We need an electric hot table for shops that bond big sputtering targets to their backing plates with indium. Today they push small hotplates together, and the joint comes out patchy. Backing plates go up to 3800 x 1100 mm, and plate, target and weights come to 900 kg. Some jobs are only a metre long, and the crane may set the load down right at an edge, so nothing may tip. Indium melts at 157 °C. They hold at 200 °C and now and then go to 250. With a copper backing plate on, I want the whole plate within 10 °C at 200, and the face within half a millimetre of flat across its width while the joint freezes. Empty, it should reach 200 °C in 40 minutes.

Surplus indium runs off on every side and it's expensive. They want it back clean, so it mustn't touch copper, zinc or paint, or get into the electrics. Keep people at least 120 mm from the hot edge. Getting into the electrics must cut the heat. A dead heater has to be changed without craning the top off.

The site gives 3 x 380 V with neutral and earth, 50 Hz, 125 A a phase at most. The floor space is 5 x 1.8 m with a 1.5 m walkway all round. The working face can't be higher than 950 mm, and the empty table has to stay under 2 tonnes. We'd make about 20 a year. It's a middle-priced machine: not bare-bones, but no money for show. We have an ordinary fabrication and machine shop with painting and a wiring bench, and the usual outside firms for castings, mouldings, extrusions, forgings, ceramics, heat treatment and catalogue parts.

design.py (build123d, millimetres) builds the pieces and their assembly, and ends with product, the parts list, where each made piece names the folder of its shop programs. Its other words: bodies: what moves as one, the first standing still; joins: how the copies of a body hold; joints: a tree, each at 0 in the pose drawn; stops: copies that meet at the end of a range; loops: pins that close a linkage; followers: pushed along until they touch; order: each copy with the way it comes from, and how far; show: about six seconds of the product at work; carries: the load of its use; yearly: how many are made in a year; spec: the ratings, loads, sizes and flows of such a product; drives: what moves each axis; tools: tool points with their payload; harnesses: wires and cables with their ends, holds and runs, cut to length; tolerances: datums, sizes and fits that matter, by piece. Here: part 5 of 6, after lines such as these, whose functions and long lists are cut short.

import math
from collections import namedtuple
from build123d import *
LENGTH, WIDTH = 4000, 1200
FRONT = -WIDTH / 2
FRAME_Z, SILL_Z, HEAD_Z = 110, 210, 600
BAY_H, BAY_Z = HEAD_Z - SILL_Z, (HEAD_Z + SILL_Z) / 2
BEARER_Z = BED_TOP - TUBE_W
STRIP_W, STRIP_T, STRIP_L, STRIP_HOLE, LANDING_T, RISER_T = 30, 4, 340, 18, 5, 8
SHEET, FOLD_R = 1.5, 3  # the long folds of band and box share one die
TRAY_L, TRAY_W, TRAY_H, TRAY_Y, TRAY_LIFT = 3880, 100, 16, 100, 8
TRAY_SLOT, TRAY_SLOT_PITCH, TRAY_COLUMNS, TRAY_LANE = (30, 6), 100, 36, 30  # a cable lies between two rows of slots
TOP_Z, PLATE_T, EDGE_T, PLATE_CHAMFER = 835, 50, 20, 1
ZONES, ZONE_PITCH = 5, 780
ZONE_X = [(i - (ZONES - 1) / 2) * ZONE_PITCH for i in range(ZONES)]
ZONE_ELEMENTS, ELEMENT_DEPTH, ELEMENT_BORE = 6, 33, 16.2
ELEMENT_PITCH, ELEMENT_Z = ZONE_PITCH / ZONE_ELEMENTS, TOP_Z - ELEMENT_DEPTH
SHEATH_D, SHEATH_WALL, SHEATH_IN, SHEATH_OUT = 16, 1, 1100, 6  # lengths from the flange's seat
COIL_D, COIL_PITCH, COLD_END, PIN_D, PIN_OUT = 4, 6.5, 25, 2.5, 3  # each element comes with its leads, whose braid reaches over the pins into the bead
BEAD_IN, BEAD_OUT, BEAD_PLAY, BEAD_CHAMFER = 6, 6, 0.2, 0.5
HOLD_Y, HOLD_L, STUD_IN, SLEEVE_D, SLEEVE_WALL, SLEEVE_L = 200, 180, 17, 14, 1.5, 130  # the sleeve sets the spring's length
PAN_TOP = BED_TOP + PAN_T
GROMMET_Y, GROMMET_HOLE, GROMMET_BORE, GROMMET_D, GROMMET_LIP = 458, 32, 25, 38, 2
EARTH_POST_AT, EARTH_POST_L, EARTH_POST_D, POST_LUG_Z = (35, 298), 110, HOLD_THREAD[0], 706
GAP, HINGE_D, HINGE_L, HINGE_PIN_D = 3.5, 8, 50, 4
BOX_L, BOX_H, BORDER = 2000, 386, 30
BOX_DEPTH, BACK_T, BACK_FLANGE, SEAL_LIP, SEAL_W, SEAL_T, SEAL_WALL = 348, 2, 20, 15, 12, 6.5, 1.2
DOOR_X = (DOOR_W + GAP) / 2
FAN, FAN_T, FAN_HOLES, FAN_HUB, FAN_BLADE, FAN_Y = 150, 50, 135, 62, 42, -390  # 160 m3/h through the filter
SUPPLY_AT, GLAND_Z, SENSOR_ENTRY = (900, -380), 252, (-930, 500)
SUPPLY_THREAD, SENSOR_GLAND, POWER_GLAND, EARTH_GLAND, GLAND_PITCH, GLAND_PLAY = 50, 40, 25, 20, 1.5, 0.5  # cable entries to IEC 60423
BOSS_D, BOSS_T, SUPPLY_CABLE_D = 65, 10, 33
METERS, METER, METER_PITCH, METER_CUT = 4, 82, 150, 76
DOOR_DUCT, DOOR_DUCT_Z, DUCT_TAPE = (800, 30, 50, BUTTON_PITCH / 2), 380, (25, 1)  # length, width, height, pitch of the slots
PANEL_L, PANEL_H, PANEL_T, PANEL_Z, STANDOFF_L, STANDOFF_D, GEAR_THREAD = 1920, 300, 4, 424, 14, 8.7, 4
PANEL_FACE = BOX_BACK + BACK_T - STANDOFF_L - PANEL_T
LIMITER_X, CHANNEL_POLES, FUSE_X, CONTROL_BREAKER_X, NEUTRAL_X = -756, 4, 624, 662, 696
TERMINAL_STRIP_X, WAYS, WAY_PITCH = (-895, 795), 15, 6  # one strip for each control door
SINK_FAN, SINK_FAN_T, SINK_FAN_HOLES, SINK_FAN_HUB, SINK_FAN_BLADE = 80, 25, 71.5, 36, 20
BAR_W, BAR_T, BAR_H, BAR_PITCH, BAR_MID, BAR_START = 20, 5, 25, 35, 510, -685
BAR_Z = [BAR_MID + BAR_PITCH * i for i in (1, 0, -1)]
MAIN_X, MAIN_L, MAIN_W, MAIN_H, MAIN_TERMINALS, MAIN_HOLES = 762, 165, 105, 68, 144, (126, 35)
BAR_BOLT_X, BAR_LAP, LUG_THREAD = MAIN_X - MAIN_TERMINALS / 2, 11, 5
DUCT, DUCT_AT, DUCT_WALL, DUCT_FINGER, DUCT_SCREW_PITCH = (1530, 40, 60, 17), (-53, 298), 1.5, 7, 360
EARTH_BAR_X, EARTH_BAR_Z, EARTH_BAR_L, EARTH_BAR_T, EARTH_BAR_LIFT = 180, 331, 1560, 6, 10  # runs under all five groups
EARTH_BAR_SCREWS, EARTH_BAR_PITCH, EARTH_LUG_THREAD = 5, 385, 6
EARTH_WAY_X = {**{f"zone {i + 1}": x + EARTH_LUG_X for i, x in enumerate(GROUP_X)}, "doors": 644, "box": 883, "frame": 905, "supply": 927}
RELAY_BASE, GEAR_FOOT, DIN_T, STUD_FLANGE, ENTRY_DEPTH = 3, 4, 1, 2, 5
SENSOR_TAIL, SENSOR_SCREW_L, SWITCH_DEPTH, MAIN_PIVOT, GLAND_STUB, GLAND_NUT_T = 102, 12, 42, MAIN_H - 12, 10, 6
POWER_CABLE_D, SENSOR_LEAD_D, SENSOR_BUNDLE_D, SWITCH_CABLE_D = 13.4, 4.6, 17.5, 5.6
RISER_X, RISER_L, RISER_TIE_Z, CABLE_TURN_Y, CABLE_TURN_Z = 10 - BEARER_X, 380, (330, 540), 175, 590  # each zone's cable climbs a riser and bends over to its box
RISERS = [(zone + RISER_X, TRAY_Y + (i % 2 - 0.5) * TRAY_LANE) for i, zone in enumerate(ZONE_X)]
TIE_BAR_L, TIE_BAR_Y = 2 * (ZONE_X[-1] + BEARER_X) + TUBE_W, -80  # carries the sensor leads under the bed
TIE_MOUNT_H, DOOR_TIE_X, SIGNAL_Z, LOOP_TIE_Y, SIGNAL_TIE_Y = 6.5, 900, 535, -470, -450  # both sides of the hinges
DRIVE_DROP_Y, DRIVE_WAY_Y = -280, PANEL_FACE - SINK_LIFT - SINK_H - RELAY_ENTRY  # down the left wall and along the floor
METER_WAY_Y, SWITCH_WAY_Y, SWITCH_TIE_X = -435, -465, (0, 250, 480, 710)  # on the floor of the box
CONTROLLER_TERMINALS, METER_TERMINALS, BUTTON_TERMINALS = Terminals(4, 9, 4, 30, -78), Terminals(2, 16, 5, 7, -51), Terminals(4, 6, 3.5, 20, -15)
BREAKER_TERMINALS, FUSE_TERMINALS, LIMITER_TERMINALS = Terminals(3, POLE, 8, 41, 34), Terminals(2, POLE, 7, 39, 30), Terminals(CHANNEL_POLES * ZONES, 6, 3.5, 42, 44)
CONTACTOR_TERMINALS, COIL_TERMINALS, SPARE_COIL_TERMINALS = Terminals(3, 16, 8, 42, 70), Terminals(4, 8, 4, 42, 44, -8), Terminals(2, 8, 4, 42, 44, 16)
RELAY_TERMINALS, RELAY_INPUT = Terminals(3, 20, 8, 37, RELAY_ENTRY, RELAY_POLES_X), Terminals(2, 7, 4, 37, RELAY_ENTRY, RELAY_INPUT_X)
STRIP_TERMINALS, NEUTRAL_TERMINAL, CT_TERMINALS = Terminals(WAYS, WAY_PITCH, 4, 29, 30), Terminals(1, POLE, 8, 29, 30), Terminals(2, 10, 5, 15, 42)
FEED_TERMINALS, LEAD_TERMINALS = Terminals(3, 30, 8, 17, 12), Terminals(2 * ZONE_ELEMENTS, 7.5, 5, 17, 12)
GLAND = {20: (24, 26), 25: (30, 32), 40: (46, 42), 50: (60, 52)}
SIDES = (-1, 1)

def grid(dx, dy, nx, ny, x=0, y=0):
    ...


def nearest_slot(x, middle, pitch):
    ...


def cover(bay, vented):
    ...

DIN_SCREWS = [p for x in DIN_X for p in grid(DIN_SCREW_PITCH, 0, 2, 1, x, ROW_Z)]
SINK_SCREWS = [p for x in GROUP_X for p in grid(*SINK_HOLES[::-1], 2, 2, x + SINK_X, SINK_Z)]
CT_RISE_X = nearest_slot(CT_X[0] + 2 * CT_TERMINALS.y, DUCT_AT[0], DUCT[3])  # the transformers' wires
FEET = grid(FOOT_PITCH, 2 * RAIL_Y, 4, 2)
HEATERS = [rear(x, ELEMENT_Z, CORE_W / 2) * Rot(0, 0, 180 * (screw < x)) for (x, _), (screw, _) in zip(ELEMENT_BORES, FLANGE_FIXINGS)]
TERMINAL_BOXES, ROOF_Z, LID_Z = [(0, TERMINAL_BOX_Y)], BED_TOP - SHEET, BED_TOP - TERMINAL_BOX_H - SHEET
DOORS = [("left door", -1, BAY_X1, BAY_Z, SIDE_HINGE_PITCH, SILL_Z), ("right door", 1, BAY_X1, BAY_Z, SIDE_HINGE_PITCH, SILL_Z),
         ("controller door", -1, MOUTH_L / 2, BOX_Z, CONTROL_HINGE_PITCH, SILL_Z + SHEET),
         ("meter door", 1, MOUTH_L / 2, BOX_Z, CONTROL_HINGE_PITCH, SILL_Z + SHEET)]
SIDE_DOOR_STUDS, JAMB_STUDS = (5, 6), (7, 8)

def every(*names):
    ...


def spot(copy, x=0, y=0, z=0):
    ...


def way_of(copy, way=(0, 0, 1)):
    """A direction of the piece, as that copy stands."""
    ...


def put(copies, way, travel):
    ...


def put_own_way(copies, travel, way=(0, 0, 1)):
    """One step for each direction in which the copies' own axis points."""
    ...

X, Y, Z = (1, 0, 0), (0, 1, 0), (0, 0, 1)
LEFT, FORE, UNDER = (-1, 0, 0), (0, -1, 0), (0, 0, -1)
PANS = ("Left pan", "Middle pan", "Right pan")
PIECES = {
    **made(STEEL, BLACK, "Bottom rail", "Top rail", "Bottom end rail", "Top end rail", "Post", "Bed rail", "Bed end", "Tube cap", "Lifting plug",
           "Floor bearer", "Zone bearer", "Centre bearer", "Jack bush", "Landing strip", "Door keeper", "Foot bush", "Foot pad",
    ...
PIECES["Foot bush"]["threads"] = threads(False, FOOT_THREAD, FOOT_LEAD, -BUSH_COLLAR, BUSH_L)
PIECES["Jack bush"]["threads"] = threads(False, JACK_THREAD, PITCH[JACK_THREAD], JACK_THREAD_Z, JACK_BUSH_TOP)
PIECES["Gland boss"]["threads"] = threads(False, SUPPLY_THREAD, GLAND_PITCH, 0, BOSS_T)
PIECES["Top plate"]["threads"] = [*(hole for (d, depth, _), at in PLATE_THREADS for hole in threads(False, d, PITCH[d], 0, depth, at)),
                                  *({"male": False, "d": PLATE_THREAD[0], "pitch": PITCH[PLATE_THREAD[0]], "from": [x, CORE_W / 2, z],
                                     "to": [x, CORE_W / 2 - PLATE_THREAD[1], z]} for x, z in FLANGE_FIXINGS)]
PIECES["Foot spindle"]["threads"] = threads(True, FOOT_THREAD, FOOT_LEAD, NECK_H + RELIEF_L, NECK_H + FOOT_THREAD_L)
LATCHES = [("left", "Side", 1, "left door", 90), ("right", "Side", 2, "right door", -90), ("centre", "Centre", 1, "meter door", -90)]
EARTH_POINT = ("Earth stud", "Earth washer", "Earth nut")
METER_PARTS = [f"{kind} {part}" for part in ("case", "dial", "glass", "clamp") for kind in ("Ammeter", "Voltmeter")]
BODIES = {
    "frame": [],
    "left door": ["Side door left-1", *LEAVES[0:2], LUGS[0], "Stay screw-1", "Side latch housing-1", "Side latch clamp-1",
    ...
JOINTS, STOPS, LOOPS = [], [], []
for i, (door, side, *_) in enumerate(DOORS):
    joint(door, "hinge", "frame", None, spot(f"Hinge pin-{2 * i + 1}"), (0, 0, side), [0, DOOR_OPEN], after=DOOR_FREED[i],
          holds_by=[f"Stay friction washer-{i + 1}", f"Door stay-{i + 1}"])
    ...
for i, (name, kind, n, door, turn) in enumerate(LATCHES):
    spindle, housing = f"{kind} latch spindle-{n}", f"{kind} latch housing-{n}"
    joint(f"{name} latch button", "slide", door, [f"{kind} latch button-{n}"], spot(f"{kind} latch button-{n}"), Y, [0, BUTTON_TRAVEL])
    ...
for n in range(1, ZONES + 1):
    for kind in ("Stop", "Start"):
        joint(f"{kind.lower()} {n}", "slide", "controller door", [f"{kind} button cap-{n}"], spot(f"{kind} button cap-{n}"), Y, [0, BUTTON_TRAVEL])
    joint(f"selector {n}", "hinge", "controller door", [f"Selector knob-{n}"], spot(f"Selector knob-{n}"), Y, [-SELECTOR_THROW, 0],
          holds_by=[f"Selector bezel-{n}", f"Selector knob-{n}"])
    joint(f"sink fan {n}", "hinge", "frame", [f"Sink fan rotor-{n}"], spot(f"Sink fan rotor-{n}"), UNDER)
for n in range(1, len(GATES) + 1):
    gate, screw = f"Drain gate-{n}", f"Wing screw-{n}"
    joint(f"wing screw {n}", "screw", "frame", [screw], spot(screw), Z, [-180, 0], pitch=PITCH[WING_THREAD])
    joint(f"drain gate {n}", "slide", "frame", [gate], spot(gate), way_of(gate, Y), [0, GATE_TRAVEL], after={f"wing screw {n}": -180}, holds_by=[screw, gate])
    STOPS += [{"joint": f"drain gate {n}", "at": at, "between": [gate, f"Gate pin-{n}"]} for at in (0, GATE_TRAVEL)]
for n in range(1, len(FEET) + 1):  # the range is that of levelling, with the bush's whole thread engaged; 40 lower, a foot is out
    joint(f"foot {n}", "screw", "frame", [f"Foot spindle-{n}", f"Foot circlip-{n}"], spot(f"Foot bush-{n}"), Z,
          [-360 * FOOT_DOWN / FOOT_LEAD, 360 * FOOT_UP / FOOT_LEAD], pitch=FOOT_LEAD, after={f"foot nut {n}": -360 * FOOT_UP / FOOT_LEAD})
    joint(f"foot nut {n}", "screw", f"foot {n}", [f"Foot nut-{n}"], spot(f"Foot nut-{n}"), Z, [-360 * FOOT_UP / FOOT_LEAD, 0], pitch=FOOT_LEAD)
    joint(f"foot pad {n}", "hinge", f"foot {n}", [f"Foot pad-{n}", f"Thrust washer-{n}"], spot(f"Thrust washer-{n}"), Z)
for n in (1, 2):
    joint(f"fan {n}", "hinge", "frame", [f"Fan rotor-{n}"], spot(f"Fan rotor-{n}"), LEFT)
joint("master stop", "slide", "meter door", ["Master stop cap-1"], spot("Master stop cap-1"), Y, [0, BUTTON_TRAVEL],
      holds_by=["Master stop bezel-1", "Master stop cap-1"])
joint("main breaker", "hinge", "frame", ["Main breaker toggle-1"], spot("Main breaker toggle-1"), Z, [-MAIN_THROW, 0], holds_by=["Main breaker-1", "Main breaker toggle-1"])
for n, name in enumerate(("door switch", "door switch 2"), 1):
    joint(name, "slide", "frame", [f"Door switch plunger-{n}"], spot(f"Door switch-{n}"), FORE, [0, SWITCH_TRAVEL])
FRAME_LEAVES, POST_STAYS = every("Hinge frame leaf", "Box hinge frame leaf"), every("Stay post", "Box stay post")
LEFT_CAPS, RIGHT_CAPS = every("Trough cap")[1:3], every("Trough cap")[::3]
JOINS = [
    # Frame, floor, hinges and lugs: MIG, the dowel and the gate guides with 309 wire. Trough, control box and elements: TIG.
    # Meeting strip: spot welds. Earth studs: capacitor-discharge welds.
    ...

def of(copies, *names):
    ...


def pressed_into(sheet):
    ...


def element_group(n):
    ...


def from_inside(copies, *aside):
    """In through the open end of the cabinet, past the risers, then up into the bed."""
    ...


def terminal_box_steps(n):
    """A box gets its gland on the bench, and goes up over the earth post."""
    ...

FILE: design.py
def door_steps(i):
    """A door is fitted out and wired on the bench, and hung while open; its cam and stay follow from inside."""
    name, side = DOORS[i][:2]
    own = BODIES[name]
    latch = [copy for short, _, _, door, _ in LATCHES if door == name for part in ("latch", "handle", "latch button") for copy in BODIES[f"{short} {part}"]]
    cam, screw = of(latch, "Side latch cam", "Centre latch cam"), of(latch, "Cam screw")
    caps = {"controller door": every("Stop button cap", "Start button cap", "Selector knob"), "meter door": every("Master stop cap")}.get(name, [])
    bench = [{"put": own[:1]}, put(of(own, "Hinge door leaf", "Box hinge door leaf"), (side, 0, 0), 20),
             put(of(own, "Stay lug", "Box stay lug", "Meeting strip", "Earth stud"), Y, 50),
             put(of(own, "Legend holder", "Legend card", "Nameplate", "Warning plate"), FORE, 20), put(of(own, "Nameplate rivet"), FORE, 20),
             put(of(own, "Controller", "Stop button bezel", "Start button bezel", "Selector bezel", "Master stop bezel", "Controller keypad", *METER_PARTS[:6]) + caps, FORE, 90),
             put(of(own, "Side latch housing", "Centre latch housing") + [copy for copy in latch if copy not in cam + screw], FORE, 40),
             put(of(own, "Controller clamp", "Stop contact block", "Start contact block", "Selector contact block", "Master stop contact block", *METER_PARTS[6:],
                    "Side latch clamp", "Centre latch clamp"), Y, 90),
             put(of(own, "Duct tape", "Door tie mount", "Earth washer"), Y, 90), put(of(own, "Door duct", "Earth nut"), Y, 90), put(of(own, "Door duct lid"), Y, 90)]
    way_out = [[0, 500, 0], [side * 1200, 0, 0]]
    hung = [{**put([f"@{name}"], FORE, 120), "turn": {"at": spot(f"Hinge pin-{2 * i + 1}"), "axis": [0, 0, side], "angle": 90}},
            put([f"Hinge pin-{2 * i + 1}", f"Hinge pin-{2 * i + 2}"], Z, HINGE_L + 1), {"put": cam, "path": way_out}, {"put": screw, "path": way_out},
            *({"put": [f"{part}-{i + 1}"], "path": [[0, 0, 15], *way_out]} for part in ("Door stay", "Stay friction washer", "Stay wave washer")),
            {"put": [f"Stay screw-{i + 1}", f"Stay screw-{i + 5}"], "path": [[0, 0, 15], *way_out]}]
    return [{"group": name, "steps": [step for step in bench if step["put"]]}, *(step for step in hung if step["put"])]


def cooler_steps(n):
    """A heat sink gets its fan on the bench."""
    return [{"group": f"cooler {n}", "steps": [{"put": [f"Heat sink-{n}"]}, put([f"Sink fan frame-{n}", f"Sink fan rotor-{n}"], UNDER, 20),
                                               put([f"Sink fan screw-{2 * n - 1}", f"Sink fan screw-{2 * n}"], UNDER, 40)]},
            put([f"@cooler {n}"], FORE, 20)]


def trough_steps(name, end, sides, caps, way, strips=()):
    inward = [-v for v in way]
    rods = [end.replace("Trough end", "End rim rod"), *(cap.replace("Trough cap", "Side rim rod") for cap in caps)]
    return [{"group": name, "steps": [{"put": [end]}, put(sides, inward, 200), put(caps, inward, 20), put([*rods, *strips], Z, 20)]},
            put([f"@{name}"], way, LENGTH / 2 + 50)]


COOLER_SCREWS = every("Gear screw")[len(DIN_SCREWS):len(DIN_SCREWS + SINK_SCREWS)]
ORDER = [
    {"group": "frame", "steps": [
        {"put": every("Bottom rail")}, put(every("Foot bush"), UNDER, 50), put(every("Bottom end rail"), Z, 120), put(every("Floor bearer"), Z, 120),
        put(every("Cabinet floor"), Z, 20), put(every("Hood clinch nut"), UNDER, 10), put(every("Post") + POST_STAYS[:2] + ["Earth stud-4"], Z, 20),
        put(every("Landing strip", "Door keeper") + FRAME_LEAVES[:4], Z, BAY_H), *put_own_way([f"Earth stud-{n}" for n in JAMB_STUDS], 20),
        {"group": "deck", "steps": [  # the top rails are clamped round the finished bed, whatever size it has come out
            {"put": every("Bed rail")}, put(every("Bed end", "Zone bearer"), Z, 120), put(every("Centre bearer"), Z, 70),
            put(every("Jack bush", "Centre dowel"), Z, 70), put(every("Cable riser", "Tie bar"), UNDER, 70), *put_own_way(every("Tube cap")[4:], 20),
            *put_own_way(every("Top end rail"), 60, FORE), *put_own_way(every("Top rail"), 20, FORE)]},
        put(["@deck"], Z, RISER_L + 70), *put_own_way(every("Tube cap")[:4] + every("Lifting plug"), 20), *put_own_way(every("Gate guide"), 20, Y)]},
    {"put": ["@frame"]}, *(step for name in EARTH_POINT[1:] for step in put_own_way([f"{name}-{n}" for n in (4, *JAMB_STUDS)], 20)),
    *put_own_way(every("Cover pin"), 20),
    *(step for n in range(1, len(FEET) + 1) for step in (
        {"group": f"foot {n}", "steps": [{"put": [f"Foot spindle-{n}"]}, *(put([f"{name}-{n}"], UNDER, 50) for name in ("Thrust washer", "Foot pad", "Foot circlip")),
                                         put([f"Foot nut-{n}"], Z, 100)]},
        put([f"@foot {n}"], UNDER, 80))),
    *({"group": pan, "steps": [{"put": [pan]}, *put_own_way(pressed_into(pan), 10)]} for pan in every(*PANS)),
    *({"put": every(name), "path": [[0, 0, 40], [LENGTH + 100, 0, 0]]} for name in ("Tray spacer", "Cable tray", "Tray screw")),
    *(put([f"@{pan}"], Z, 100) for pan in every(*PANS)),
    put(every("Pan screw"), Z, 40), from_inside(every("Jack nut")), from_inside(every("Jack screw")),
    *(put([f"Front insulation-{n}", f"Rear insulation-{n}"], Z, 100) for n in (1, 2)), put(every("End insulation"), Z, 100),
    *(put(every(layer)[k::2], Z, 100) for layer in ("Lower insulation", "Upper insulation") for k in (0, 1)), put(every("Jack cap"), Z, 30),
    {"group": "platen", "steps": [  # built face down
        {"put": every("Top plate")}, put(every("Hold-down stud", "Earth post"), UNDER, 30),
        put(every("Jam washer", "Earth post washer"), UNDER, HOLD_L), put(every("Jam nut", "Earth post nut"), UNDER, HOLD_L),
        put(every("Earth back nut"), UNDER, HOLD_L)]},
    put(["@platen"], Z, 200),  # lowered in two slings; the studs enter their slots first, and lead it on to the dowel's taper
    from_inside(every("Thermocouple"), [0, -TRAY_Y, 0]),
    *(from_inside(every(name)) for name in ("Hold-down sleeve", "Slide washer", "Hold-down spring", "Hold-down washer", "Hold-down nut")),
    *(step for n in range(1, ZONES + 1) for step in terminal_box_steps(n)),
    *(from_inside(every(name)) for name in ("Roof screw", "Terminal block", "Block screw", "Lead grommet", "Earth lug washer", "Earth lug nut")),
    {"group": "control box", "steps": [
        {"put": every("Box bottom")}, put(every("Box side")[:1], LEFT, 60), put(every("Box side")[1:], X, 60),
        put(["Earth stud-3"] + every("Switch bracket", "Gland boss", "Box clinch nut"), Z, 60),
        {"group": "door frame", "steps": [{"put": every("Long rebate")}, put(every("Side rebate"), FORE, 40), put(every("Mullion"), FORE, 40)]},
        put(["@door frame"], Z, BOX_H), put(POST_STAYS[2:], Y, 20), put(every("Box top"), Z, 60), put(FRAME_LEAVES[4:], FORE, 40),
        put(every("Hatch clinch nut"), Z, 20), *({"put": every(name), "path": [[0, 0, -60], [0, BOX_DEPTH, 0]]} for name in ("Jack hatch", "Hatch screw")),
        put(every("Door seal"), FORE, 40), *put_own_way(every("Wall tie mount", "Floor tie mount"), 20),
        put(["Fan frame-1", "Fan rotor-1"], X, 30), put(["Fan frame-2", "Fan rotor-2"], LEFT, 30),
        *(step for name in ("Filter frame", "Fan screw", "Filter mat", "Filter cover", "Fan guard", "Guard screw") for step in put_own_way(every(name), 20)),
        put(every("Door switch", "Door switch plunger"), Y, 50), put(every("Switch screw"), FORE, 20), put(["Earth washer-3"], Z, 20), put(["Earth nut-3"], Z, 20),
        *door_steps(2), *door_steps(3),
        {"group": "back", "steps": [
            {"put": every("Box back")}, put(every("Standoff"), Y, 30),
            put(every("Power gland", "Sensor gland", "Earth gland"), Y, 20), put(every("Power gland nut", "Sensor gland nut", "Earth gland nut"), FORE, 20),
            {"group": "switchgear", "steps": [
                {"put": every("Mounting plate")},
                put(every("DIN rail", "Current transformer", "Main breaker", "Main breaker toggle", "Wiring duct", "Busbar insulator",
                          "Earth bar spacer", "Shield spacer", "Sink pillar"), FORE, 20),
                *(put(every(name), FORE, 90) for name in ("Earth bar", "Earth bar washer", "Earth bar screw")),
                put(every("Rail lock washer"), FORE, 20), put([copy for copy in every("Gear screw") if copy not in COOLER_SCREWS], FORE, 90),
                put(every("Insulator screw"), Y, 20),
                put(every("Busbar L1", "Busbar L2", "Busbar L3"), LEFT, PANEL_L), put(every("Main terminal washer"), FORE, 70),
                put(every("Busbar screw", "Main terminal bolt", "Lug screw", "Earth lug screw", "Zone breaker",
                          "Contactor", "Limiter", "Control terminals", "Control breaker", "Fuse holder", "Neutral terminal"), FORE, 70),
                put(every("Terminal shroud"), FORE, 50)]},
            put(["@switchgear"], FORE, 30), put(every("Mounting plate screw"), FORE, 130),
            put(every("Wiring duct lid", "Busbar shield"), FORE, 50), put(every("Shield screw"), FORE, 50),
            *(step for n in range(1, ZONES + 1) for step in cooler_steps(n)),  # last, as they stand over the duct and the earth bar
            put(COOLER_SCREWS, FORE, 90), put(every("Solid-state relay"), FORE, 70), put(every("Relay screw"), FORE, 50)]},
        put(["@back"], Y, 150), put(every("Back screw"), Y, 20)]},
    put(["@control box"], FORE, 500), put(every("Box screw", "Supply gland"), UNDER, 120),
    *door_steps(0), *door_steps(1),
    *({"put": every(name), "path": [[0, 0, 20], [-60, 0, 0], [0, 100, 0], [-LENGTH / 2, 0, 0]]} for name in ("Inlet hood", "Hood screw")),
    put(every("Gate pin"), Z, 20), put(every("Drain gate"), Z, 30),
    *trough_steps("left trough", "Trough end-1", ["Trough left-1", "Trough right-2"], LEFT_CAPS, LEFT, every("Drip strip")),
    *trough_steps("right trough", "Trough end-2", ["Trough right-1", "Trough left-2"], RIGHT_CAPS, X),
    put(every("Trough packer"), Z, 200), *put_own_way(every("Trough screw"), 20), put(every("Wing screw"), UNDER, 20),
    # The elements go into the finished table from the rear, the way they are changed.
    *(step for n in range(1, len(HEATERS) + 1) for step in (element_group(n), put([f"@element {n}"], Y, WIDTH))), put(every("Flange screw"), Y, 60),
    from_inside(every("Terminal lid")), from_inside(every("Lid screw")),
    *(step for band in every("Band left", "Band right", "Band end") for step in (
        {"group": band, "steps": [{"put": [band]}, *put_own_way(pressed_into(band), 10)]},
        {"put": [f"@{band}"], "path": [[0, 0, -8], [60 * v for v in way_of(band, Y)]]})),  # in under the drip lip, then up behind it
    *put_own_way(every("Band screw"), 20), put(every("Corner cleat"), Z, 80), *put_own_way(every("Cleat screw"), 20),
    *put_own_way(every("Seam tape", "Corner tape"), 50, Y), put(every("Hot label"), FORE, 40),
    *put_own_way(every("Rear cover", "End cover"), 40, UNDER), *put_own_way(every("Cover earth washer"), 20), *put_own_way(every("Cover screw"), 20),
    *put_own_way(every("Cover grip"), 30, UNDER),
]

ZONE_NUMBERS = range(1, ZONES + 1)
PAYLOAD_KG = 1000  # backing plate, target and weights


# ======== Wiring
# Supply: 3 x 380 V + N + PE, 50 Hz, 110 A, from the site by the M50 gland to the main breaker, then through three current transformers to the busbars.
# Each zone, 14.4 kW and 22 A: busbars > C32 breaker with 30 mA earth-leakage trip > contactor > solid-state relay > power gland > tray >
# block in the terminal box > six elements, two on each side of a delta, by nickel leads in mica and glass braid, good for 450 C.
# Control, LC and NC, 220 V and 1.7 A, from L1 and N through the C4 breaker: the box's fans, the master stop's lamp and the limiter.
# Coil of each contactor: both door switches > SHUT > master stop > RUN > selector > ON > stop button > READY > start button > HOLD > limiter > COIL.
# The contactor's auxiliary contact bridges READY and HOLD; the green lamp hangs on HOLD, the heat sink's fan on COIL, the controller on ON.
# Opening either control door or pushing the master stop drops all five contactors, and they stay off until their start buttons are pushed.
# Each controller reads one thermocouple, pulses its relay at 12 V and lights the red lamp on alarm; the second thermocouple goes to the limiter.
# The limiter reads all five zones, on or off. It holds back the pulses of any zone that is 25 K over the coldest, so that the plate warms as a whole,
# and drops that zone's contactor at 50 K over it or at 320 C.
# These signals have a gland, a way and a hinge loop of their own; each screen is earthed at its thermocouple only.
# The ammeters hang on the transformers, whose common side CT0 is earthed; the voltmeter hangs on L1 and L2 behind two fuses.
# Earth: supply, frame, box, control doors and each zone's cable have a lug on the copper earth bar; side doors have straps.
# Each zone's earth core ends on an M10 post in the top plate; each sheath is earthed by its welded flange, screwed to the bare plate.
# Pans, terminal boxes, hatches, bands and trough are bare, and are earthed by their screws; on each cover a serrated washer cuts through the coat.
# Where a wire goes on from a terminal, the two ends share one twin ferrule. The ties under the bed are stainless.
ZONE_NETS = [f"{net}{n}" for n in ZONE_NUMBERS for net in ("READY", "HOLD")]
# The ways of the two terminal strips, each from its outer end. Plug-in bridges join like ways, and CT0 with PE.
STRIP_NETS = (["LC", "NC", "PE", "NC", "RUN", *ZONE_NETS],
              ["LC", "NC", "PE", "CT0", "CT1", "CT2", "CT3", "V1", "V2", "NC", "LC", "RUN", "SHUT", "SHUT", "LC"])
PHASES = [("L1", "brown"), ("L2", "black"), ("L3", "grey")]
EARTH, LINE_AMPS, ZONE_AMPS, ELEMENT_AMPS, CT_AMPS, CONTROL_AMPS = "green-yellow", 110, 22, 6.3, 3.7, 1.7
LIVE, NEUTRAL, CT_WIRE, FAN_LEAD = "0.75 mm2 red flex", "0.75 mm2 blue flex", "1.5 mm2 black flex", "0.5 mm2 black flex"
# Radius to which the fitter bends each kind of run, on its middle line
LEAD_BEND, CONTROL_BEND, POWER_BEND, EARTH_BEND, SIGNAL_BEND, SUPPLY_BEND, CABLE_BEND = 6, 10, 15, 22, 30, 32, 70
FORK_LEAD = 1.2  # a branch leaves its bundle so many radii before it turns off
SHANKS = {"ferrule": 5, "screw": 2, "ring": 11}  # what a termination takes before the free length begins
TRUNK_Y, TRUNK_Z, DOOR_TRUNK_Y = PANEL_FACE - COIL_TERMINALS.z, DUCT_AT[1], FRONT - BUTTON_TERMINALS.z
UNDER_GEAR_Z, OVER_GEAR_Z, OVER_RELAY_Z, OFF_BARS_Y, STRIP_RISE_X = 327, 450, 452, PANEL_FACE - 46, 68
UNDER_FAN_Z, UNDER_SHIELD_Z = 312, 444
SPLAY_Z, CORE_RISE_X, CORE_PITCH, EARTH_LOOP, EARTH_LOOP_Z = (235, 275, 400), 910, 15, (932, -360, 350), 490  # the supply's cores
SENSOR_WAY_Z, SENSOR_DIP_Z, BAR_TIE_BACK = 664, 655, 180
CORE_FORK_Y, CORE_LANE_Y, POST_LOOP_Y, POST_LOOP_Z, SILICONE_BEND = 292, 334, 355, 688, 14  # in a terminal box
LEAD_FORK_Y, LEAD_SPLAY, HEATER_LEAD = 440, 12, "2.5 mm2 white mica glass"
GUTTER_Y, GUTTER_Z, LEAD_MEET_Y, LEAD_WAY_Z = 590, PAN_TOP + 6, 540, PAN_TOP + 15  # between the rear board and the pan's flange
LOOM_D, SIGNAL_LOOM_D, DRIVE_LOOM_D, DOOR_LOOP, SIGNAL_LOOP, STRAP_LOOP, SPIRAL = 14, 15, 7, 255, 280, 220, "grey spiral"
HARNESSES = []


def to(x=None, y=None, z=None):
    """A corner of a run; what isn't given stays as it was."""
    return x, y, z


def bent_length(points, bend):
    legs = [b - a for a, b in zip(points, points[1:])]
    turns = [math.radians(u.get_angle(v)) for u, v in zip(legs, legs[1:])]
    return math.ceil(round(sum(leg.length for leg in legs) - sum(bend * (2 * math.tan(turn / 2) - turn) for turn in turns), 2))


class Harness:
    def __init__(self, name, after):
        self.sheet = {"name": name, "after": after, "ends": {}, "holds": {}, "runs": [], "wires": [], "cables": []}
        self.at = {}  # where the free length begins, at each end and hold
        HARNESSES.append(self.sheet)

    def end(self, key, by, at, **more):
        self.sheet["ends"][key] = {"by": by, "at": at, **more}
        self.at[key] = Vector(at) + Vector(more.get("out", Z)) * SHANKS.get(by.split()[0], 0)
        return key

    def end_on(self, key, copy, by, at, out, row=X, **more):
        """A termination in the piece's own coordinates."""
        return self.end(key, by, spot(copy, *at), on=copy, out=way_of(copy, out), row=way_of(copy, row), **more)

    def terminals(self, key, copy, row, way, pole=None, by="ferrule", **more):
        """A row of terminals, or what lies about one pole of it, entered from below (-1) or above (1)."""
        x = row.x + (pole - (row.poles + 1) / 2) * row.pitch if pole else row.x
        return self.end_on(key, copy, by, (x, way * row.y, row.z), (0, way, 0), pitch=row.pitch, **more)

    def strip(self, k, ways, way, **more):
        """Ways of the left (0) or right (1) terminal strip, named by their nets. The plate's wires enter from above, all others from below."""
        copy, way, row = f"Control terminals-{k + 1}", -SIDES[k] * way, STRIP_TERMINALS
        pins = {STRIP_NETS[k][i - 1]: spot(copy, (i - (WAYS + 1) / 2) * WAY_PITCH, way * row.y, row.z) for i in ways}
        return self.terminals(f"X{k + 1}", copy, row, way, (min(ways) + max(ways)) / 2, pins=pins, **more)

    def lug(self, key, copy, thread, at, out, stud, **more):
        self.end(key, f"ring M{thread}", at, on=copy, out=out, row=stud, **more)
        self.at[key] += Vector(stud) * (thread - 2)  # the barrel stands off the face
        return key

    def hold(self, key, at, along, **how):
        self.sheet["holds"][key] = {"at": at, "along": along, **how}
        self.at[key] = Vector(at)
        return key

    def tie(self, mount, d, **more):
        return self.hold(mount.lower(), spot(mount, z=TIE_MOUNT_H + d / 2), way_of(mount, X), tie=mount, **more)

    def gland(self, gland, thread):
        return self.hold(gland.lower(), spot(gland, z=GLAND[thread][1] / 2), way_of(gland), by=gland)

    def loop(self, start, length, end, **how):
        """The free loop round a door's hinge."""
        self.sheet["runs"].append({"via": [start, length, end], **how})

    def lay(self, bend, start, *stations, **how):
        """A run from an end or hold through corners and holds, cut to the length of that way."""
        via, points = [start], [self.at[start]]
        for station in stations:
            if isinstance(station, str):
                via += [bent_length([*points, self.at[station]], bend), *([round(v, 2) for v in p] for p in points[1:]), station]
                points = [self.at[station]]
            else:
                points.append(Vector([old if new is None else new for old, new in zip(points[-1], station)]))
        self.sheet["runs"].append({"via": via, **how})

    def dress(self, bend, *stations, **how):
        """A run of wires that keep the shape they are bent to."""
        self.lay(bend, *stations, dressed=True, **how)

    def trunk(self, bend, lead_in, y, z, branches, ties=(), duct=None, cover=None, **body):
        """A straight bundle along X. Each branch, (x, corners, end), leaves it at a fork and turns off at its x."""
        way = math.copysign(1, branches[0][0] - self.at[lead_in[0]].X)
        *nearer, _ = sorted(branches, key=lambda branch: way * branch[0])
        names = {x: f"{end} fork" for x, *_, end in nearer}
        forks = {x: self.hold(name, (x - way * FORK_LEAD * bend, y, z), X, **body) for x, name in names.items()}
        stations, how = sorted([*forks.values(), *ties], key=lambda key: way * self.at[key].X), {"cover": cover} if cover else {}
        self.dress(bend, *lead_in, stations[0], **how)
        self.dress(bend, *stations, **({"in": duct} if duct else how))
        for x, *via in branches:
            self.dress(bend, forks.get(x, stations[-1]), to(x), *via, **how)

    def wire(self, net, size, amps, *pins):
        """One wire, or a chain of them from pin to pin."""
        self.sheet["wires"] += [[net, a, b, size, amps] for a, b in zip(pins, pins[1:])]

    def cable(self, kind, d, start, end, cores):
        self.sheet["cables"].append({"kind": kind, "d": d, "from": start, "to": end, "cores": cores})


def earth_lug(h, way, out, **more):
    return h.lug("bar", "Earth bar-1", EARTH_LUG_THREAD, (EARTH_WAY_X[way], PANEL_FACE - EARTH_BAR_LIFT - EARTH_BAR_T, EARTH_BAR_Z), out, FORE, **more)


def stud_lug(h, n, out, key="stud"):
    stud = f"Earth stud-{n}"
    return h.lug(key, stud, EARTH_LUG_THREAD, spot(stud, z=STUD_FLANGE), out, way_of(stud))


def bar_tap(h, phase, copy, row, mm2, amps):
    """A short sleeved wire from a busbar, clear of the bars below it, to the pole that protects it."""
    net, colour = PHASES[phase]
    pole = h.terminals(f"pole {phase + 1}", copy, row, 1, phase + 1)
    h.lug(net, f"Busbar {net}-1", LUG_THREAD, (h.at[pole].X, PANEL_FACE - BAR_H - BAR_T, BAR_Z[phase]), UNDER, FORE)
    h.dress(POWER_BEND, net, *(to(y=OFF_BARS_Y, z=z) for z in BAR_Z[phase + 1:]), pole, cover="white sleeve")
    h.wire(net, f"{mm2} mm2 {colour} flex", amps, f"{net}.1", f"{pole}.1")


def wire_supply():
    h = Harness("Supply", "Supply gland-1")
    h.end("site", "open", (*SUPPLY_AT, FRAME_Z), out=Z)
    h.lay(SUPPLY_BEND, "site", h.gland("Supply gland-1", SUPPLY_THREAD), h.end("strip", "strip", (*SUPPLY_AT, SPLAY_Z[0]), along=Z))
    splay = "strip", to(z=SPLAY_Z[1])
    for k, (net, _) in enumerate(PHASES):
        h.end_on(net, "Main breaker-1", "ferrule", (MAIN_L / 2 - ENTRY_DEPTH, BAR_Z[k] - BAR_MID, BAR_H + 5), X, Y)
        h.dress(SUPPLY_BEND, *splay, to(CORE_RISE_X - k * CORE_PITCH, h.at[net].Y, SPLAY_Z[2]), to(z=BAR_Z[k]), net)
    h.terminals("N", "Neutral terminal-1", NEUTRAL_TERMINAL, -1)
    h.dress(EARTH_BEND, *splay, to(MAIN_X + MAIN_L / 2, z=UNDER_GEAR_Z), to(NEUTRAL_X), to(y=h.at["N"].Y), "N")
    earth_lug(h, "supply", Z)  # the earth core lies in a loop, so that it lets go last
    h.dress(EARTH_BEND, *splay, EARTH_LOOP, to(z=EARTH_LOOP_Z), to(h.at["bar"].X, h.at["bar"].Y), "bar")
    cores = [*((net, net, colour, 50, LINE_AMPS) for net, colour in PHASES), ("N", "N", "blue", 25, CONTROL_AMPS), ("PE", "bar", EARTH, 25, 0)]
    h.cable("3x50+2x25 cable", SUPPLY_CABLE_D, "site", "strip", [[net, net, net, f"{colour} {mm2} mm2", amps] for net, _, colour, mm2, amps in cores])
    for net, end, colour, mm2, amps in cores:
        h.wire(net, f"{mm2} mm2 {colour} flex", amps, f"strip.{net}", f"{end}.1")


def wire_earths():
    h = Harness("Box earth", "@back")
    stud_lug(h, 3, X)
    h.dress(EARTH_BEND, earth_lug(h, "box", UNDER), to(z=h.at["stud"].Z), to(y=h.at["stud"].Y), "stud")
    h.wire("PE", f"16 mm2 {EARTH} flex", 0, "bar.1", "stud.1")

    h = Harness("Frame earth", "@control box")
    stud_lug(h, 4, X)
    h.dress(EARTH_BEND, earth_lug(h, "frame", UNDER), to(z=GLAND_Z), h.gland("Earth gland-1", EARTH_GLAND), to(y=h.at["stud"].Y), to(MAIN_X, z=h.at["stud"].Z), "stud")
    h.wire("PE", f"16 mm2 {EARTH} flex", 0, "bar.1", "stud.1")

    for k, (on_leaf, on_jamb) in enumerate(zip(SIDE_DOOR_STUDS, JAMB_STUDS)):
        h = Harness(f"{DOORS[k][0].capitalize()} earth", f"Stay screw-{k + 1}")
        h.loop(stud_lug(h, on_jamb, UNDER, "jamb"), STRAP_LOOP, stud_lug(h, on_leaf, UNDER))
        h.wire("PE", f"6 mm2 {EARTH} flex", 0, "jamb.1", "stud.1")

def wire_zone(n):
    breaker, contactor, relay, gland = (f"{name}-{n}" for name in ("Zone breaker", "Contactor", "Solid-state relay", "Power gland"))

    def three_wires(stage, start, end):
        for k, (net, colour) in enumerate(PHASES, 1):
            h.wire(f"{net}{stage}{n}", f"6 mm2 {colour} flex", ZONE_AMPS, f"{start}.{k}", f"{end}.{k}")

    def link(stage, start, z, end, *round_by):
        h.dress(POWER_BEND, start, to(z=z), *round_by, to(h.at[end].X, h.at[end].Y), end)
        three_wires(stage, start, end)

    h = Harness(f"Zone {n} feed", breaker)
    for phase in range(3):
        bar_tap(h, phase, breaker, BREAKER_TERMINALS, 6, ZONE_AMPS)

    h = Harness(f"Zone {n} contactor", breaker)
    link("Q", h.terminals("breaker", breaker, BREAKER_TERMINALS, -1), UNDER_GEAR_Z - 1, h.terminals("contactor", contactor, CONTACTOR_TERMINALS, -1))

    h = Harness(f"Zone {n} relay", "Relay screw-1")
    link("K", h.terminals("contactor", contactor, CONTACTOR_TERMINALS, 1), OVER_RELAY_Z, h.terminals("relay", relay, RELAY_TERMINALS, 1), to(y=DRIVE_WAY_Y))

    h = Harness(f"Zone {n} fan", f"@cooler {n}")
    h.end_on("fan", f"Sink fan frame-{n}", "lead", (0, SINK_FAN / 2, SINK_FAN_T / 2), Y, pitch=3)
    h.terminals("coil", contactor, SPARE_COIL_TERMINALS, -1)
    h.dress(LEAD_BEND, "fan", to(h.at["coil"].X + 2 * LEAD_BEND), to(z=UNDER_GEAR_Z), to(y=h.at["coil"].Y), to(h.at["coil"].X), "coil")
    for pin, net in enumerate((f"COIL{n}", "NC"), 1):
        h.wire(net, FAN_LEAD, 0.07, f"fan.{pin}", f"coil.{pin}")

    h = Harness(f"Zone {n} cable", "@control box")  # made off on the bench, and coiled on the box's back until the box is in
    h.end("strip", "strip", spot(gland, z=-25), along=FORE)
    h.dress(POWER_BEND, h.terminals("relay", relay, RELAY_TERMINALS, -1, after="Relay screw-1"), to(z=GLAND_Z), "strip")
    h.dress(POWER_BEND, earth_lug(h, f"zone {n}", UNDER, after="Mounting plate screw-1"), to(z=GLAND_Z), to(h.at["strip"].X, TRUNK_Y), "strip")
    x, lane = RISERS[n - 1]
    step = int(math.copysign(2 * TRAY_SLOT_PITCH, x - h.at["strip"].X))
    first, level = nearest_slot(h.at["strip"].X + step, TRAY_SLOT_PITCH // 2, TRAY_SLOT_PITCH), SILL_Z + TRAY_LIFT + SHEET + POWER_CABLE_D / 2
    on_tray = [h.hold(f"tray tie {k}", (at, lane, level), X, tie="Cable tray-1") for k, at in enumerate(range(first, round(x - step / 3), step), 1)]
    on_riser = [h.hold(f"riser tie {k}", (x, lane, z), Z, tie=f"Cable riser-{n}") for k, z in enumerate(RISER_TIE_Z, 1)]
    entry = h.gland(f"Terminal gland-{n}", POWER_GLAND)
    h.end("cores", "strip", spot(f"Terminal gland-{n}", z=-GLAND_STUB - 2), along=Y)
    h.lay(CABLE_BEND, "strip", h.gland(gland, POWER_GLAND), to(y=lane), *on_tray, to(x), *on_riser, to(z=CABLE_TURN_Z),
          to(h.at[entry].X, CABLE_TURN_Y, h.at[entry].Z), entry, "cores")
    three_wires("H", "relay", "strip")
    h.wire("PE", f"6 mm2 {EARTH} flex", 0, "bar.1", "strip.4")
    h.cable("4x6 silicone cable", POWER_CABLE_D, "strip", "cores",
            [["PE", "4", "4", EARTH, 0], *([f"{net}H{n}", str(k), str(k), colour, ZONE_AMPS] for k, (net, colour) in enumerate(PHASES, 1))])
    wire_terminal_box(h, n)
    wire_elements(n)


def wire_terminal_box(h, n):
    """The cable's cores go to the block, and the earth core to its post, in a loop that takes up the plate's growth."""
    post = h.lug("post", f"Earth post-{n}", EARTH_POST_D, (ZONE_X[n - 1] + EARTH_POST_AT[0], EARTH_POST_AT[1], POST_LUG_Z), Y, UNDER)
    h.dress(SILICONE_BEND, "cores", to(y=POST_LOOP_Y, z=POST_LOOP_Z), to(h.at[post].X), post)
    h.wire("PE", f"6 mm2 {EARTH} silicone", 0, "cores.4", "post.1")
    for k, (net, colour) in enumerate(PHASES, 1):
        x, _, z = h.at[pole := h.terminals(f"pole {k}", f"Terminal block-{n}", FEED_TERMINALS, 1, k)]
        h.dress(SILICONE_BEND, "cores", to(y=CORE_FORK_Y), to(x, CORE_LANE_Y, z), pole)
        h.wire(f"{net}H{n}", f"6 mm2 {colour} silicone", ZONE_AMPS, f"cores.{k}", f"{pole}.1")


def wire_elements(n):
    """Each element's two leads drop behind the rear board, lie untied on the pan so that they draw out singly, and pass the grommet to the block."""
    h, zone, ways = Harness(f"Zone {n} elements", "Flange screw-1"), ZONE_X[n - 1], LEAD_TERMINALS.poles // len(PHASES)
    heads = [h.end_on(f"element {k}", coil, "lead", (0, 0, SHEATH_OUT + BEAD_OUT + PIN_OUT), Z, pitch=COIL_PITCH)
             for k, coil in enumerate(every("Element coil")[ZONE_ELEMENTS * (n - 1):ZONE_ELEMENTS * n], 1)]
    meet = h.hold("meet", (zone, LEAD_MEET_Y, LEAD_WAY_Z), Y)
    for side in SIDES:
        h.trunk(SILICONE_BEND, [meet, to(y=GUTTER_Y, z=GUTTER_Z)], GUTTER_Y, GUTTER_Z,
                [(h.at[end].X, to(z=ELEMENT_Z), end) for end in heads if side * (h.at[end].X - zone) > 0])
    fork = h.hold("fork", (zone, LEAD_FORK_Y, ROOF_Z - LEAD_TERMINALS.z), Y)
    h.dress(SILICONE_BEND, meet, to(y=GROMMET_Y), to(z=h.at[fork].Z), fork)
    for k, (net, _) in enumerate(PHASES):
        x, y, _ = h.at[pole := h.terminals(f"pole {k + 1}", f"Terminal block-{n}", LEAD_TERMINALS, -1, ways * k + (ways + 1) / 2)]
        h.dress(SILICONE_BEND, fork, to(y=LEAD_FORK_Y - LEAD_SPLAY), to(x, y + LEAD_SPLAY), pole)
        leads = [f"{end}.{pin + 1}" for i, end in enumerate(heads) for pin in (0, 1) if (i + pin) % len(PHASES) == k]
        for way, lead in enumerate(leads, 1):
            h.wire(f"{net}H{n}", HEATER_LEAD, ELEMENT_AMPS, f"{pole}.{way}", lead)


def limiter_channel(h, n, way, **more):
    return h.terminals(f"limiter {n}", "Limiter-1", LIMITER_TERMINALS, way, CHANNEL_POLES * (n - 1) + (CHANNEL_POLES + 1) / 2, **more)


def wire_plate():
    """The small wiring of the mounting plate, done on the bench."""
    h = Harness("Voltmeter feed", "Fuse holder-1")
    for phase in (0, 1):
        bar_tap(h, phase, "Fuse holder-1", FUSE_TERMINALS, 2.5, 0.02)

    h, two_poles = Harness("Control feed", "Control breaker-1"), BREAKER_TERMINALS._replace(poles=2)
    bar_tap(h, 0, "Control breaker-1", two_poles, 2.5, CONTROL_AMPS)
    h.dress(CONTROL_BEND, h.terminals("pole 2", "Control breaker-1", two_poles, 1, 2), to(z=UNDER_SHIELD_Z), to(NEUTRAL_X),
            h.terminals("N", "Neutral terminal-1", NEUTRAL_TERMINAL, 1))
    h.wire("N", "2.5 mm2 blue flex", CONTROL_AMPS, "N.1", "pole 2.1")

    h = Harness("Control", "Control terminals-1")

    def rise(end):
        x, y, _ = h.at[end]
        return nearest_slot(x, DUCT_AT[0], DUCT[3]), to(y=(y + TRUNK_Y) / 2, z=TRUNK_Z + DUCT[1] / 2 + DUCT_WALL), end

    def up_to(key, copy, row):
        return rise(h.terminals(key, copy, row, -1))

    left, right = h.at[h.strip(0, [1, 2, 3, *range(5, WAYS + 1)], 1)], h.at[h.strip(1, range(3, 13), 1)]
    earth = h.at[earth_lug(h, "doors", UNDER)]
    transformers = [h.end_on(f"transformer {k}", f"Current transformer-{k}", "ferrule", (CT_TERMINALS.y, 0, CT_TERMINALS.z), X, Y,
                             pitch=CT_TERMINALS.pitch, after="Current transformer-1") for k in (3, 2, 1)]
    forks = [h.hold(f"{end} breakout", (CT_RISE_X, h.at[end].Y, h.at[end].Z - FORK_LEAD * CONTROL_BEND), Z) for end in transformers[:2]]
    h.dress(CONTROL_BEND, *forks)
    for fork, end in zip([*forks, forks[1]], transformers):
        h.dress(CONTROL_BEND, fork, to(z=h.at[end].Z), end)
    h.trunk(CONTROL_BEND, ["X1", to(z=OVER_GEAR_Z), to(left.X + STRIP_RISE_X), to(y=TRUNK_Y, z=TRUNK_Z)], TRUNK_Y, TRUNK_Z,
            [*(rise(limiter_channel(h, n, -1)) for n in ZONE_NUMBERS),
             *(up_to(f"contactor {n}", f"Contactor-{n}", COIL_TERMINALS) for n in ZONE_NUMBERS), (CT_RISE_X, forks[0]),
             up_to("fuses", "Fuse holder-1", FUSE_TERMINALS), (earth.X, to(y=earth.Y), "bar"), up_to("breaker", "Control breaker-1", two_poles),
             (right.X - STRIP_RISE_X, to(y=right.Y, z=OVER_GEAR_Z), to(right.X), "X2")], duct="Wiring duct-1")
    leftward = ZONE_NUMBERS[::-1]
    h.wire("LC", LIVE, CONTROL_AMPS, "X2.LC", "breaker.1", "limiter 1.3", "X1.LC")
    h.wire("NC", NEUTRAL, CONTROL_AMPS, "X2.NC", "breaker.2", *(f"contactor {n}.4" for n in leftward), "limiter 1.4", "X1.NC")
    h.wire("RUN", LIVE, 1, "X2.RUN", "X1.RUN")
    h.wire("PE", f"2.5 mm2 {EARTH} flex", 0, "bar.1", "X2.PE", "X1.PE")
    for n in ZONE_NUMBERS:
        h.wire(f"READY{n}", LIVE, 0.15, f"X1.READY{n}", f"contactor {n}.1")
        h.wire(f"HOLD{n}", LIVE, 0.15, f"X1.HOLD{n}", f"limiter {n}.1", f"contactor {n}.2")
        h.wire(f"COIL{n}", LIVE, 0.15, f"limiter {n}.2", f"contactor {n}.3")
    h.wire("CT0", CT_WIRE, CT_AMPS, "X2.CT0", *(f"{end}.2" for end in transformers))
    for k in (1, 2, 3):
        h.wire(f"CT{k}", CT_WIRE, CT_AMPS, f"transformer {k}.1", f"X2.CT{k}")
    for k in (1, 2):
        h.wire(f"V{k}", LIVE, 0.02, f"fuses.{k}", f"X2.V{k}")


def wire_box():
    """The two wall fans, and the two door switches in series."""
    for k in (0, 1):
        h = Harness(f"Fan {k + 1}", "@back")
        strip = h.strip(k, (1, 2), -1)
        h.end_on("fan", f"Fan frame-{k + 1}", "lead", (-FAN / 2, FAN / 3, FAN_T / 2), LEFT, Y, pitch=3)
        h.dress(LEAD_BEND, "fan", to(z=UNDER_FAN_Z), to(y=h.at[strip].Y), to(h.at[strip].X), strip)
        for pin, net in enumerate(("LC", "NC"), 1):
            h.wire(net, FAN_LEAD, 0.22, f"fan.{pin}", f"{strip}.{net}")

    h = Harness("Door switch", "@back")
    h.strip(1, (WAYS - 1, WAYS), -1)
    ties = [h.tie(mount, SWITCH_CABLE_D) for mount in every("Floor tie mount")[ZONES:-1]]
    ends = [h.end_on(f"switch {k}", f"Door switch-{k}", "ferrule", (0, 0, -SWITCH_DEPTH), UNDER, pitch=10) for k in (1, 2)]
    low = h.at[ties[0]].Z
    h.trunk(POWER_BEND, ["X2", to(z=low), to(y=SWITCH_WAY_Y)], SWITCH_WAY_Y, low, [(h.at[end].X, to(z=h.at[end].Z), end) for end in ends], ties, cover="sleeve")
    for net, a, b in (("LC", "X2.LC", "switch 1.1"), ("DOORS", "switch 1.2", "switch 2.1"), ("SHUT", "switch 2.2", "X2.SHUT")):
        h.wire(net, LIVE, 1, a, b)


def door_loom(k, ways, units):
    """From a terminal strip round the hinge of the left (0) or right (1) control door, and along its duct to the earth stud and the units."""
    side, door, duct = SIDES[k], DOORS[2 + k][0], f"Door duct-{k + 1}"
    h = Harness(door.capitalize(), duct)
    strip, wall = h.strip(k, ways, -1, after="@back"), h.tie(f"Wall tie mount-{k + 1}", LOOM_D, after="@back")
    if side < 0:
        h.dress(CONTROL_BEND, strip, to(z=TRUNK_Z), to(h.at[wall].X), wall, cover="ties")
    else:  # on the floor, in front of the supply
        floor = h.tie(every("Floor tie mount")[-1], LOOM_D, after="@back")
        h.dress(POWER_BEND, strip, to(z=h.at[floor].Z), to(y=METER_WAY_Y), floor, to(h.at[wall].X), to(z=TRUNK_Z), wall, cover="ties")
    h.loop(wall, DOOR_LOOP, tie := h.tie(f"Door tie mount-{k + 1}", LOOM_D), cover=SPIRAL)
    ends = [stud_lug(h, k + 1, UNDER), *(h.terminals(key, copy, row, 1 if row is BUTTON_TERMINALS else -1) for key, (copy, row) in units.items())]
    branches = []
    for end in ends:
        x, y, _ = h.at[end]
        under_case = [to(z=DOOR_DUCT_Z + DOOR_DUCT[1] / 2 + CONTROL_BEND), to(x, y)] if y > DOOR_TRUNK_Y else []
        branches.append((nearest_slot(x, side * DOOR_X, DOOR_DUCT[3]), *under_case, end))
    h.trunk(CONTROL_BEND, [tie], DOOR_TRUNK_Y, DOOR_DUCT_Z, branches, duct=duct, body=door)
    h.wire("PE", f"2.5 mm2 {EARTH} flex", 0, f"{strip}.PE", "stud.1")
    return h


def wire_doors():
    """On each button, terminals 1 and 2 are the contact, 3 and 4 the lamp; on a controller, 1 and 2 the supply, 3 and 4 the alarm contact."""
    buttons = {f"{kind.lower()} {n}": (f"{kind} contact block-{n}", BUTTON_TERMINALS) for kind in ("Stop", "Start", "Selector") for n in ZONE_NUMBERS}
    h = door_loom(0, range(3, WAYS + 1), {**buttons, **{f"controller {n}": (f"Controller-{n}", CONTROLLER_TERMINALS) for n in ZONE_NUMBERS}})
    h.wire("RUN", LIVE, 1, "X1.RUN", *(f"selector {n}.1" for n in ZONE_NUMBERS))
    h.wire("NC", NEUTRAL, 0.3, "X1.NC", *(pin for n in ZONE_NUMBERS for pin in (f"stop {n}.4", f"controller {n}.1", f"start {n}.4")))
    for n in ZONE_NUMBERS:
        h.wire(f"ON{n}", LIVE, 0.2, f"controller {n}.2", f"selector {n}.2", f"stop {n}.1", f"controller {n}.3")
        h.wire(f"READY{n}", LIVE, 0.15, f"stop {n}.2", f"start {n}.1", f"X1.READY{n}")
        h.wire(f"HOLD{n}", LIVE, 0.15, f"start {n}.2", f"X1.HOLD{n}", f"start {n}.3")
        h.wire(f"ALARM{n}", LIVE, 0.02, f"controller {n}.4", f"stop {n}.3")

    meters = {f"meter {k}": (copy, METER_TERMINALS) for k, copy in enumerate(every("Ammeter case", "Voltmeter case"), 1)}
    h = door_loom(1, range(3, WAYS - 1), {**meters, "master stop": ("Master stop contact block-1", BUTTON_TERMINALS)})
    for pin, (net, size, amps) in enumerate((("SHUT", LIVE, 1), ("RUN", LIVE, 1), ("LC", LIVE, 0.02), ("NC", NEUTRAL, 0.02)), 1):
        h.wire(net, size, amps, f"X2.{net}", f"master stop.{pin}")
    h.wire("CT0", CT_WIRE, CT_AMPS, "X2.CT0", *(f"meter {k}.2" for k in (3, 2, 1)))
    for k in (1, 2, 3):
        h.wire(f"CT{k}", CT_WIRE, CT_AMPS, f"X2.CT{k}", f"meter {k}.1")
    for k in (1, 2):
        h.wire(f"V{k}", LIVE, 0.02, f"X2.V{k}", f"meter {METERS}.{k}")


def wire_signals():
    """Each thermocouple's own lead runs unbroken to its controller or the limiter; the controllers' pulses reach the relays by way of the limiter."""
    h = Harness("Signals", "@control box")
    entry_x, entry_z = SENSOR_ENTRY
    sensors = [h.end_on(copy.lower(), copy, "lead", (0, 0, -SENSOR_TAIL), UNDER, pitch=2) for copy in every("Thermocouple")]
    drop = h.hold("drop", (entry_x, TIE_BAR_Y, SENSOR_WAY_Z - 2 * SIGNAL_BEND), Z)
    for side in SIDES:  # under the bed, to the left and to the right of the gland
        ties = []
        for k, (x, y) in enumerate(grid(ZONE_PITCH / 3, 0, 3 * ZONES - 2, 1, -side * BAR_TIE_BACK, TIE_BAR_Y), 1):
            if side * (x - entry_x) > SIGNAL_BEND:
                d = SENSOR_BUNDLE_D * math.sqrt(sum(side * (h.at[end].X - x) > 0 for end in sensors) / len(sensors))
                ties.append(h.hold(f"bar tie {k}", (x, y, BEARER_Z - STRIP_T - d / 2), X, tie="Tie bar-1"))
        h.trunk(SIGNAL_BEND, [drop, to(z=SENSOR_WAY_Z)], TIE_BAR_Y, SENSOR_WAY_Z,
                [(h.at[end].X, to(y=h.at[end].Y, z=SENSOR_DIP_Z), end) for end in sensors if side * (h.at[end].X - entry_x) > 0], ties)
    inside = h.hold("inside", (entry_x, PANEL_FACE - 8, entry_z), Y)
    h.dress(SUPPLY_BEND, drop, to(z=entry_z), h.gland("Sensor gland-1", SENSOR_GLAND), inside)

    limiters = [limiter_channel(h, n, 1, by="screw") for n in ZONE_NUMBERS]
    h.trunk(SIGNAL_BEND, [inside, to(y=TRUNK_Y)], TRUNK_Y, entry_z, [(h.at[end].X, end) for end in limiters])

    wall = h.tie("Wall tie mount-3", SIGNAL_LOOM_D)
    fork = h.hold("wall fork", (h.at[wall].X, SIGNAL_TIE_Y + SIGNAL_BEND, entry_z), Y)
    h.dress(SIGNAL_BEND, inside, to(y=TRUNK_Y), to(h.at[wall].X, FAN_Y), fork, wall)
    on_door, *ties = (h.tie(mount, SIGNAL_LOOM_D * math.sqrt(1 - k / ZONES)) for k, mount in enumerate(every("Door tie mount")[2:]))
    h.loop(wall, SIGNAL_LOOP, on_door, cover=SPIRAL)
    controllers = [h.terminals(f"controller {n}", f"Controller-{n}", CONTROLLER_TERMINALS, 1, by="screw") for n in ZONE_NUMBERS]
    h.trunk(SIGNAL_BEND, [on_door], h.at[on_door].Y, SIGNAL_Z, [(h.at[end].X, to(y=h.at[end].Y), end) for end in controllers], ties, body="controller door")

    # The pairs are tied into the box while its back is still off.
    down, *ties = (h.tie(mount, DRIVE_LOOM_D, after=mount) for mount in ("Wall tie mount-4", *every("Floor tie mount")[:ZONES]))
    relays, low = [h.terminals(f"relay {n}", f"Solid-state relay-{n}", RELAY_INPUT, -1) for n in ZONE_NUMBERS], h.at[ties[0]].Z
    h.dress(CONTROL_BEND, fork, to(h.at[down].X, DRIVE_DROP_Y), down, cover="twisted")
    h.trunk(CONTROL_BEND, [down, to(z=low), to(y=DRIVE_WAY_Y)], DRIVE_WAY_Y, low, [(h.at[end].X, end) for end in relays], ties, cover="twisted")
    for n in ZONE_NUMBERS:
        for net, sensor, unit in ((f"TC{n}", sensors[2 * n - 2], f"controller {n}"), (f"TL{n}", sensors[2 * n - 1], f"limiter {n}")):
            h.cable("2x0.22 green screened type K thermocouple cable", SENSOR_LEAD_D, sensor, unit, [[f"{net}+", "1", "1", "green", 0], [f"{net}-", "2", "2", "white", 0]])
        h.wire(f"DRIVE{n}+", "0.5 mm2 violet flex", 0.03, f"controller {n}.3", f"limiter {n}.3")
        h.wire(f"PULSE{n}+", "0.5 mm2 violet flex", 0.03, f"limiter {n}.4", f"relay {n}.1")
        h.wire(f"DRIVE{n}-", "0.5 mm2 white flex", 0.03, f"controller {n}.4", f"relay {n}.2")


wire_supply()
wire_earths()
for n in ZONE_NUMBERS:
    wire_zone(n)
wire_plate()
wire_box()
wire_doors()
wire_signals()

product = {
    "name": "Large target bonding heating platform",
    "yearly": 20,
    "pieces": PIECES,
    "bodies": BODIES,
    "joins": JOINS,
    "joints": JOINTS,
    "stops": STOPS,
    "loops": LOOPS,
    "followers": [{"joint": "door switch", "between": ["Door switch plunger-1", "Meter door-1"], "toward": 1},
                  {"joint": "door switch 2", "between": ["Door switch plunger-2", "Controller door-1"], "toward": 1}],
    "drives": [{"joint": f"{kind.lower()} {n}", "by": [f"{kind} frame-{n}", f"{kind} rotor-{n}"], "rated": rated, "peak": peak, "speed": 6 * rpm, "brake": False}
               for kind, numbers, rated, peak, rpm in (("Fan", (1, 2), 0.025, 0.035, 2600), ("Sink fan", ZONE_NUMBERS, 0.004, 0.005, 2400)) for n in numbers],
    "tools": [{"on": "Top plate-1", "at": [0, 0, TOP_Z], "payload_kg": PAYLOAD_KG}],
    "carries": [{"on": ["Top plate-1"], "newtons": 10 * PAYLOAD_KG}],
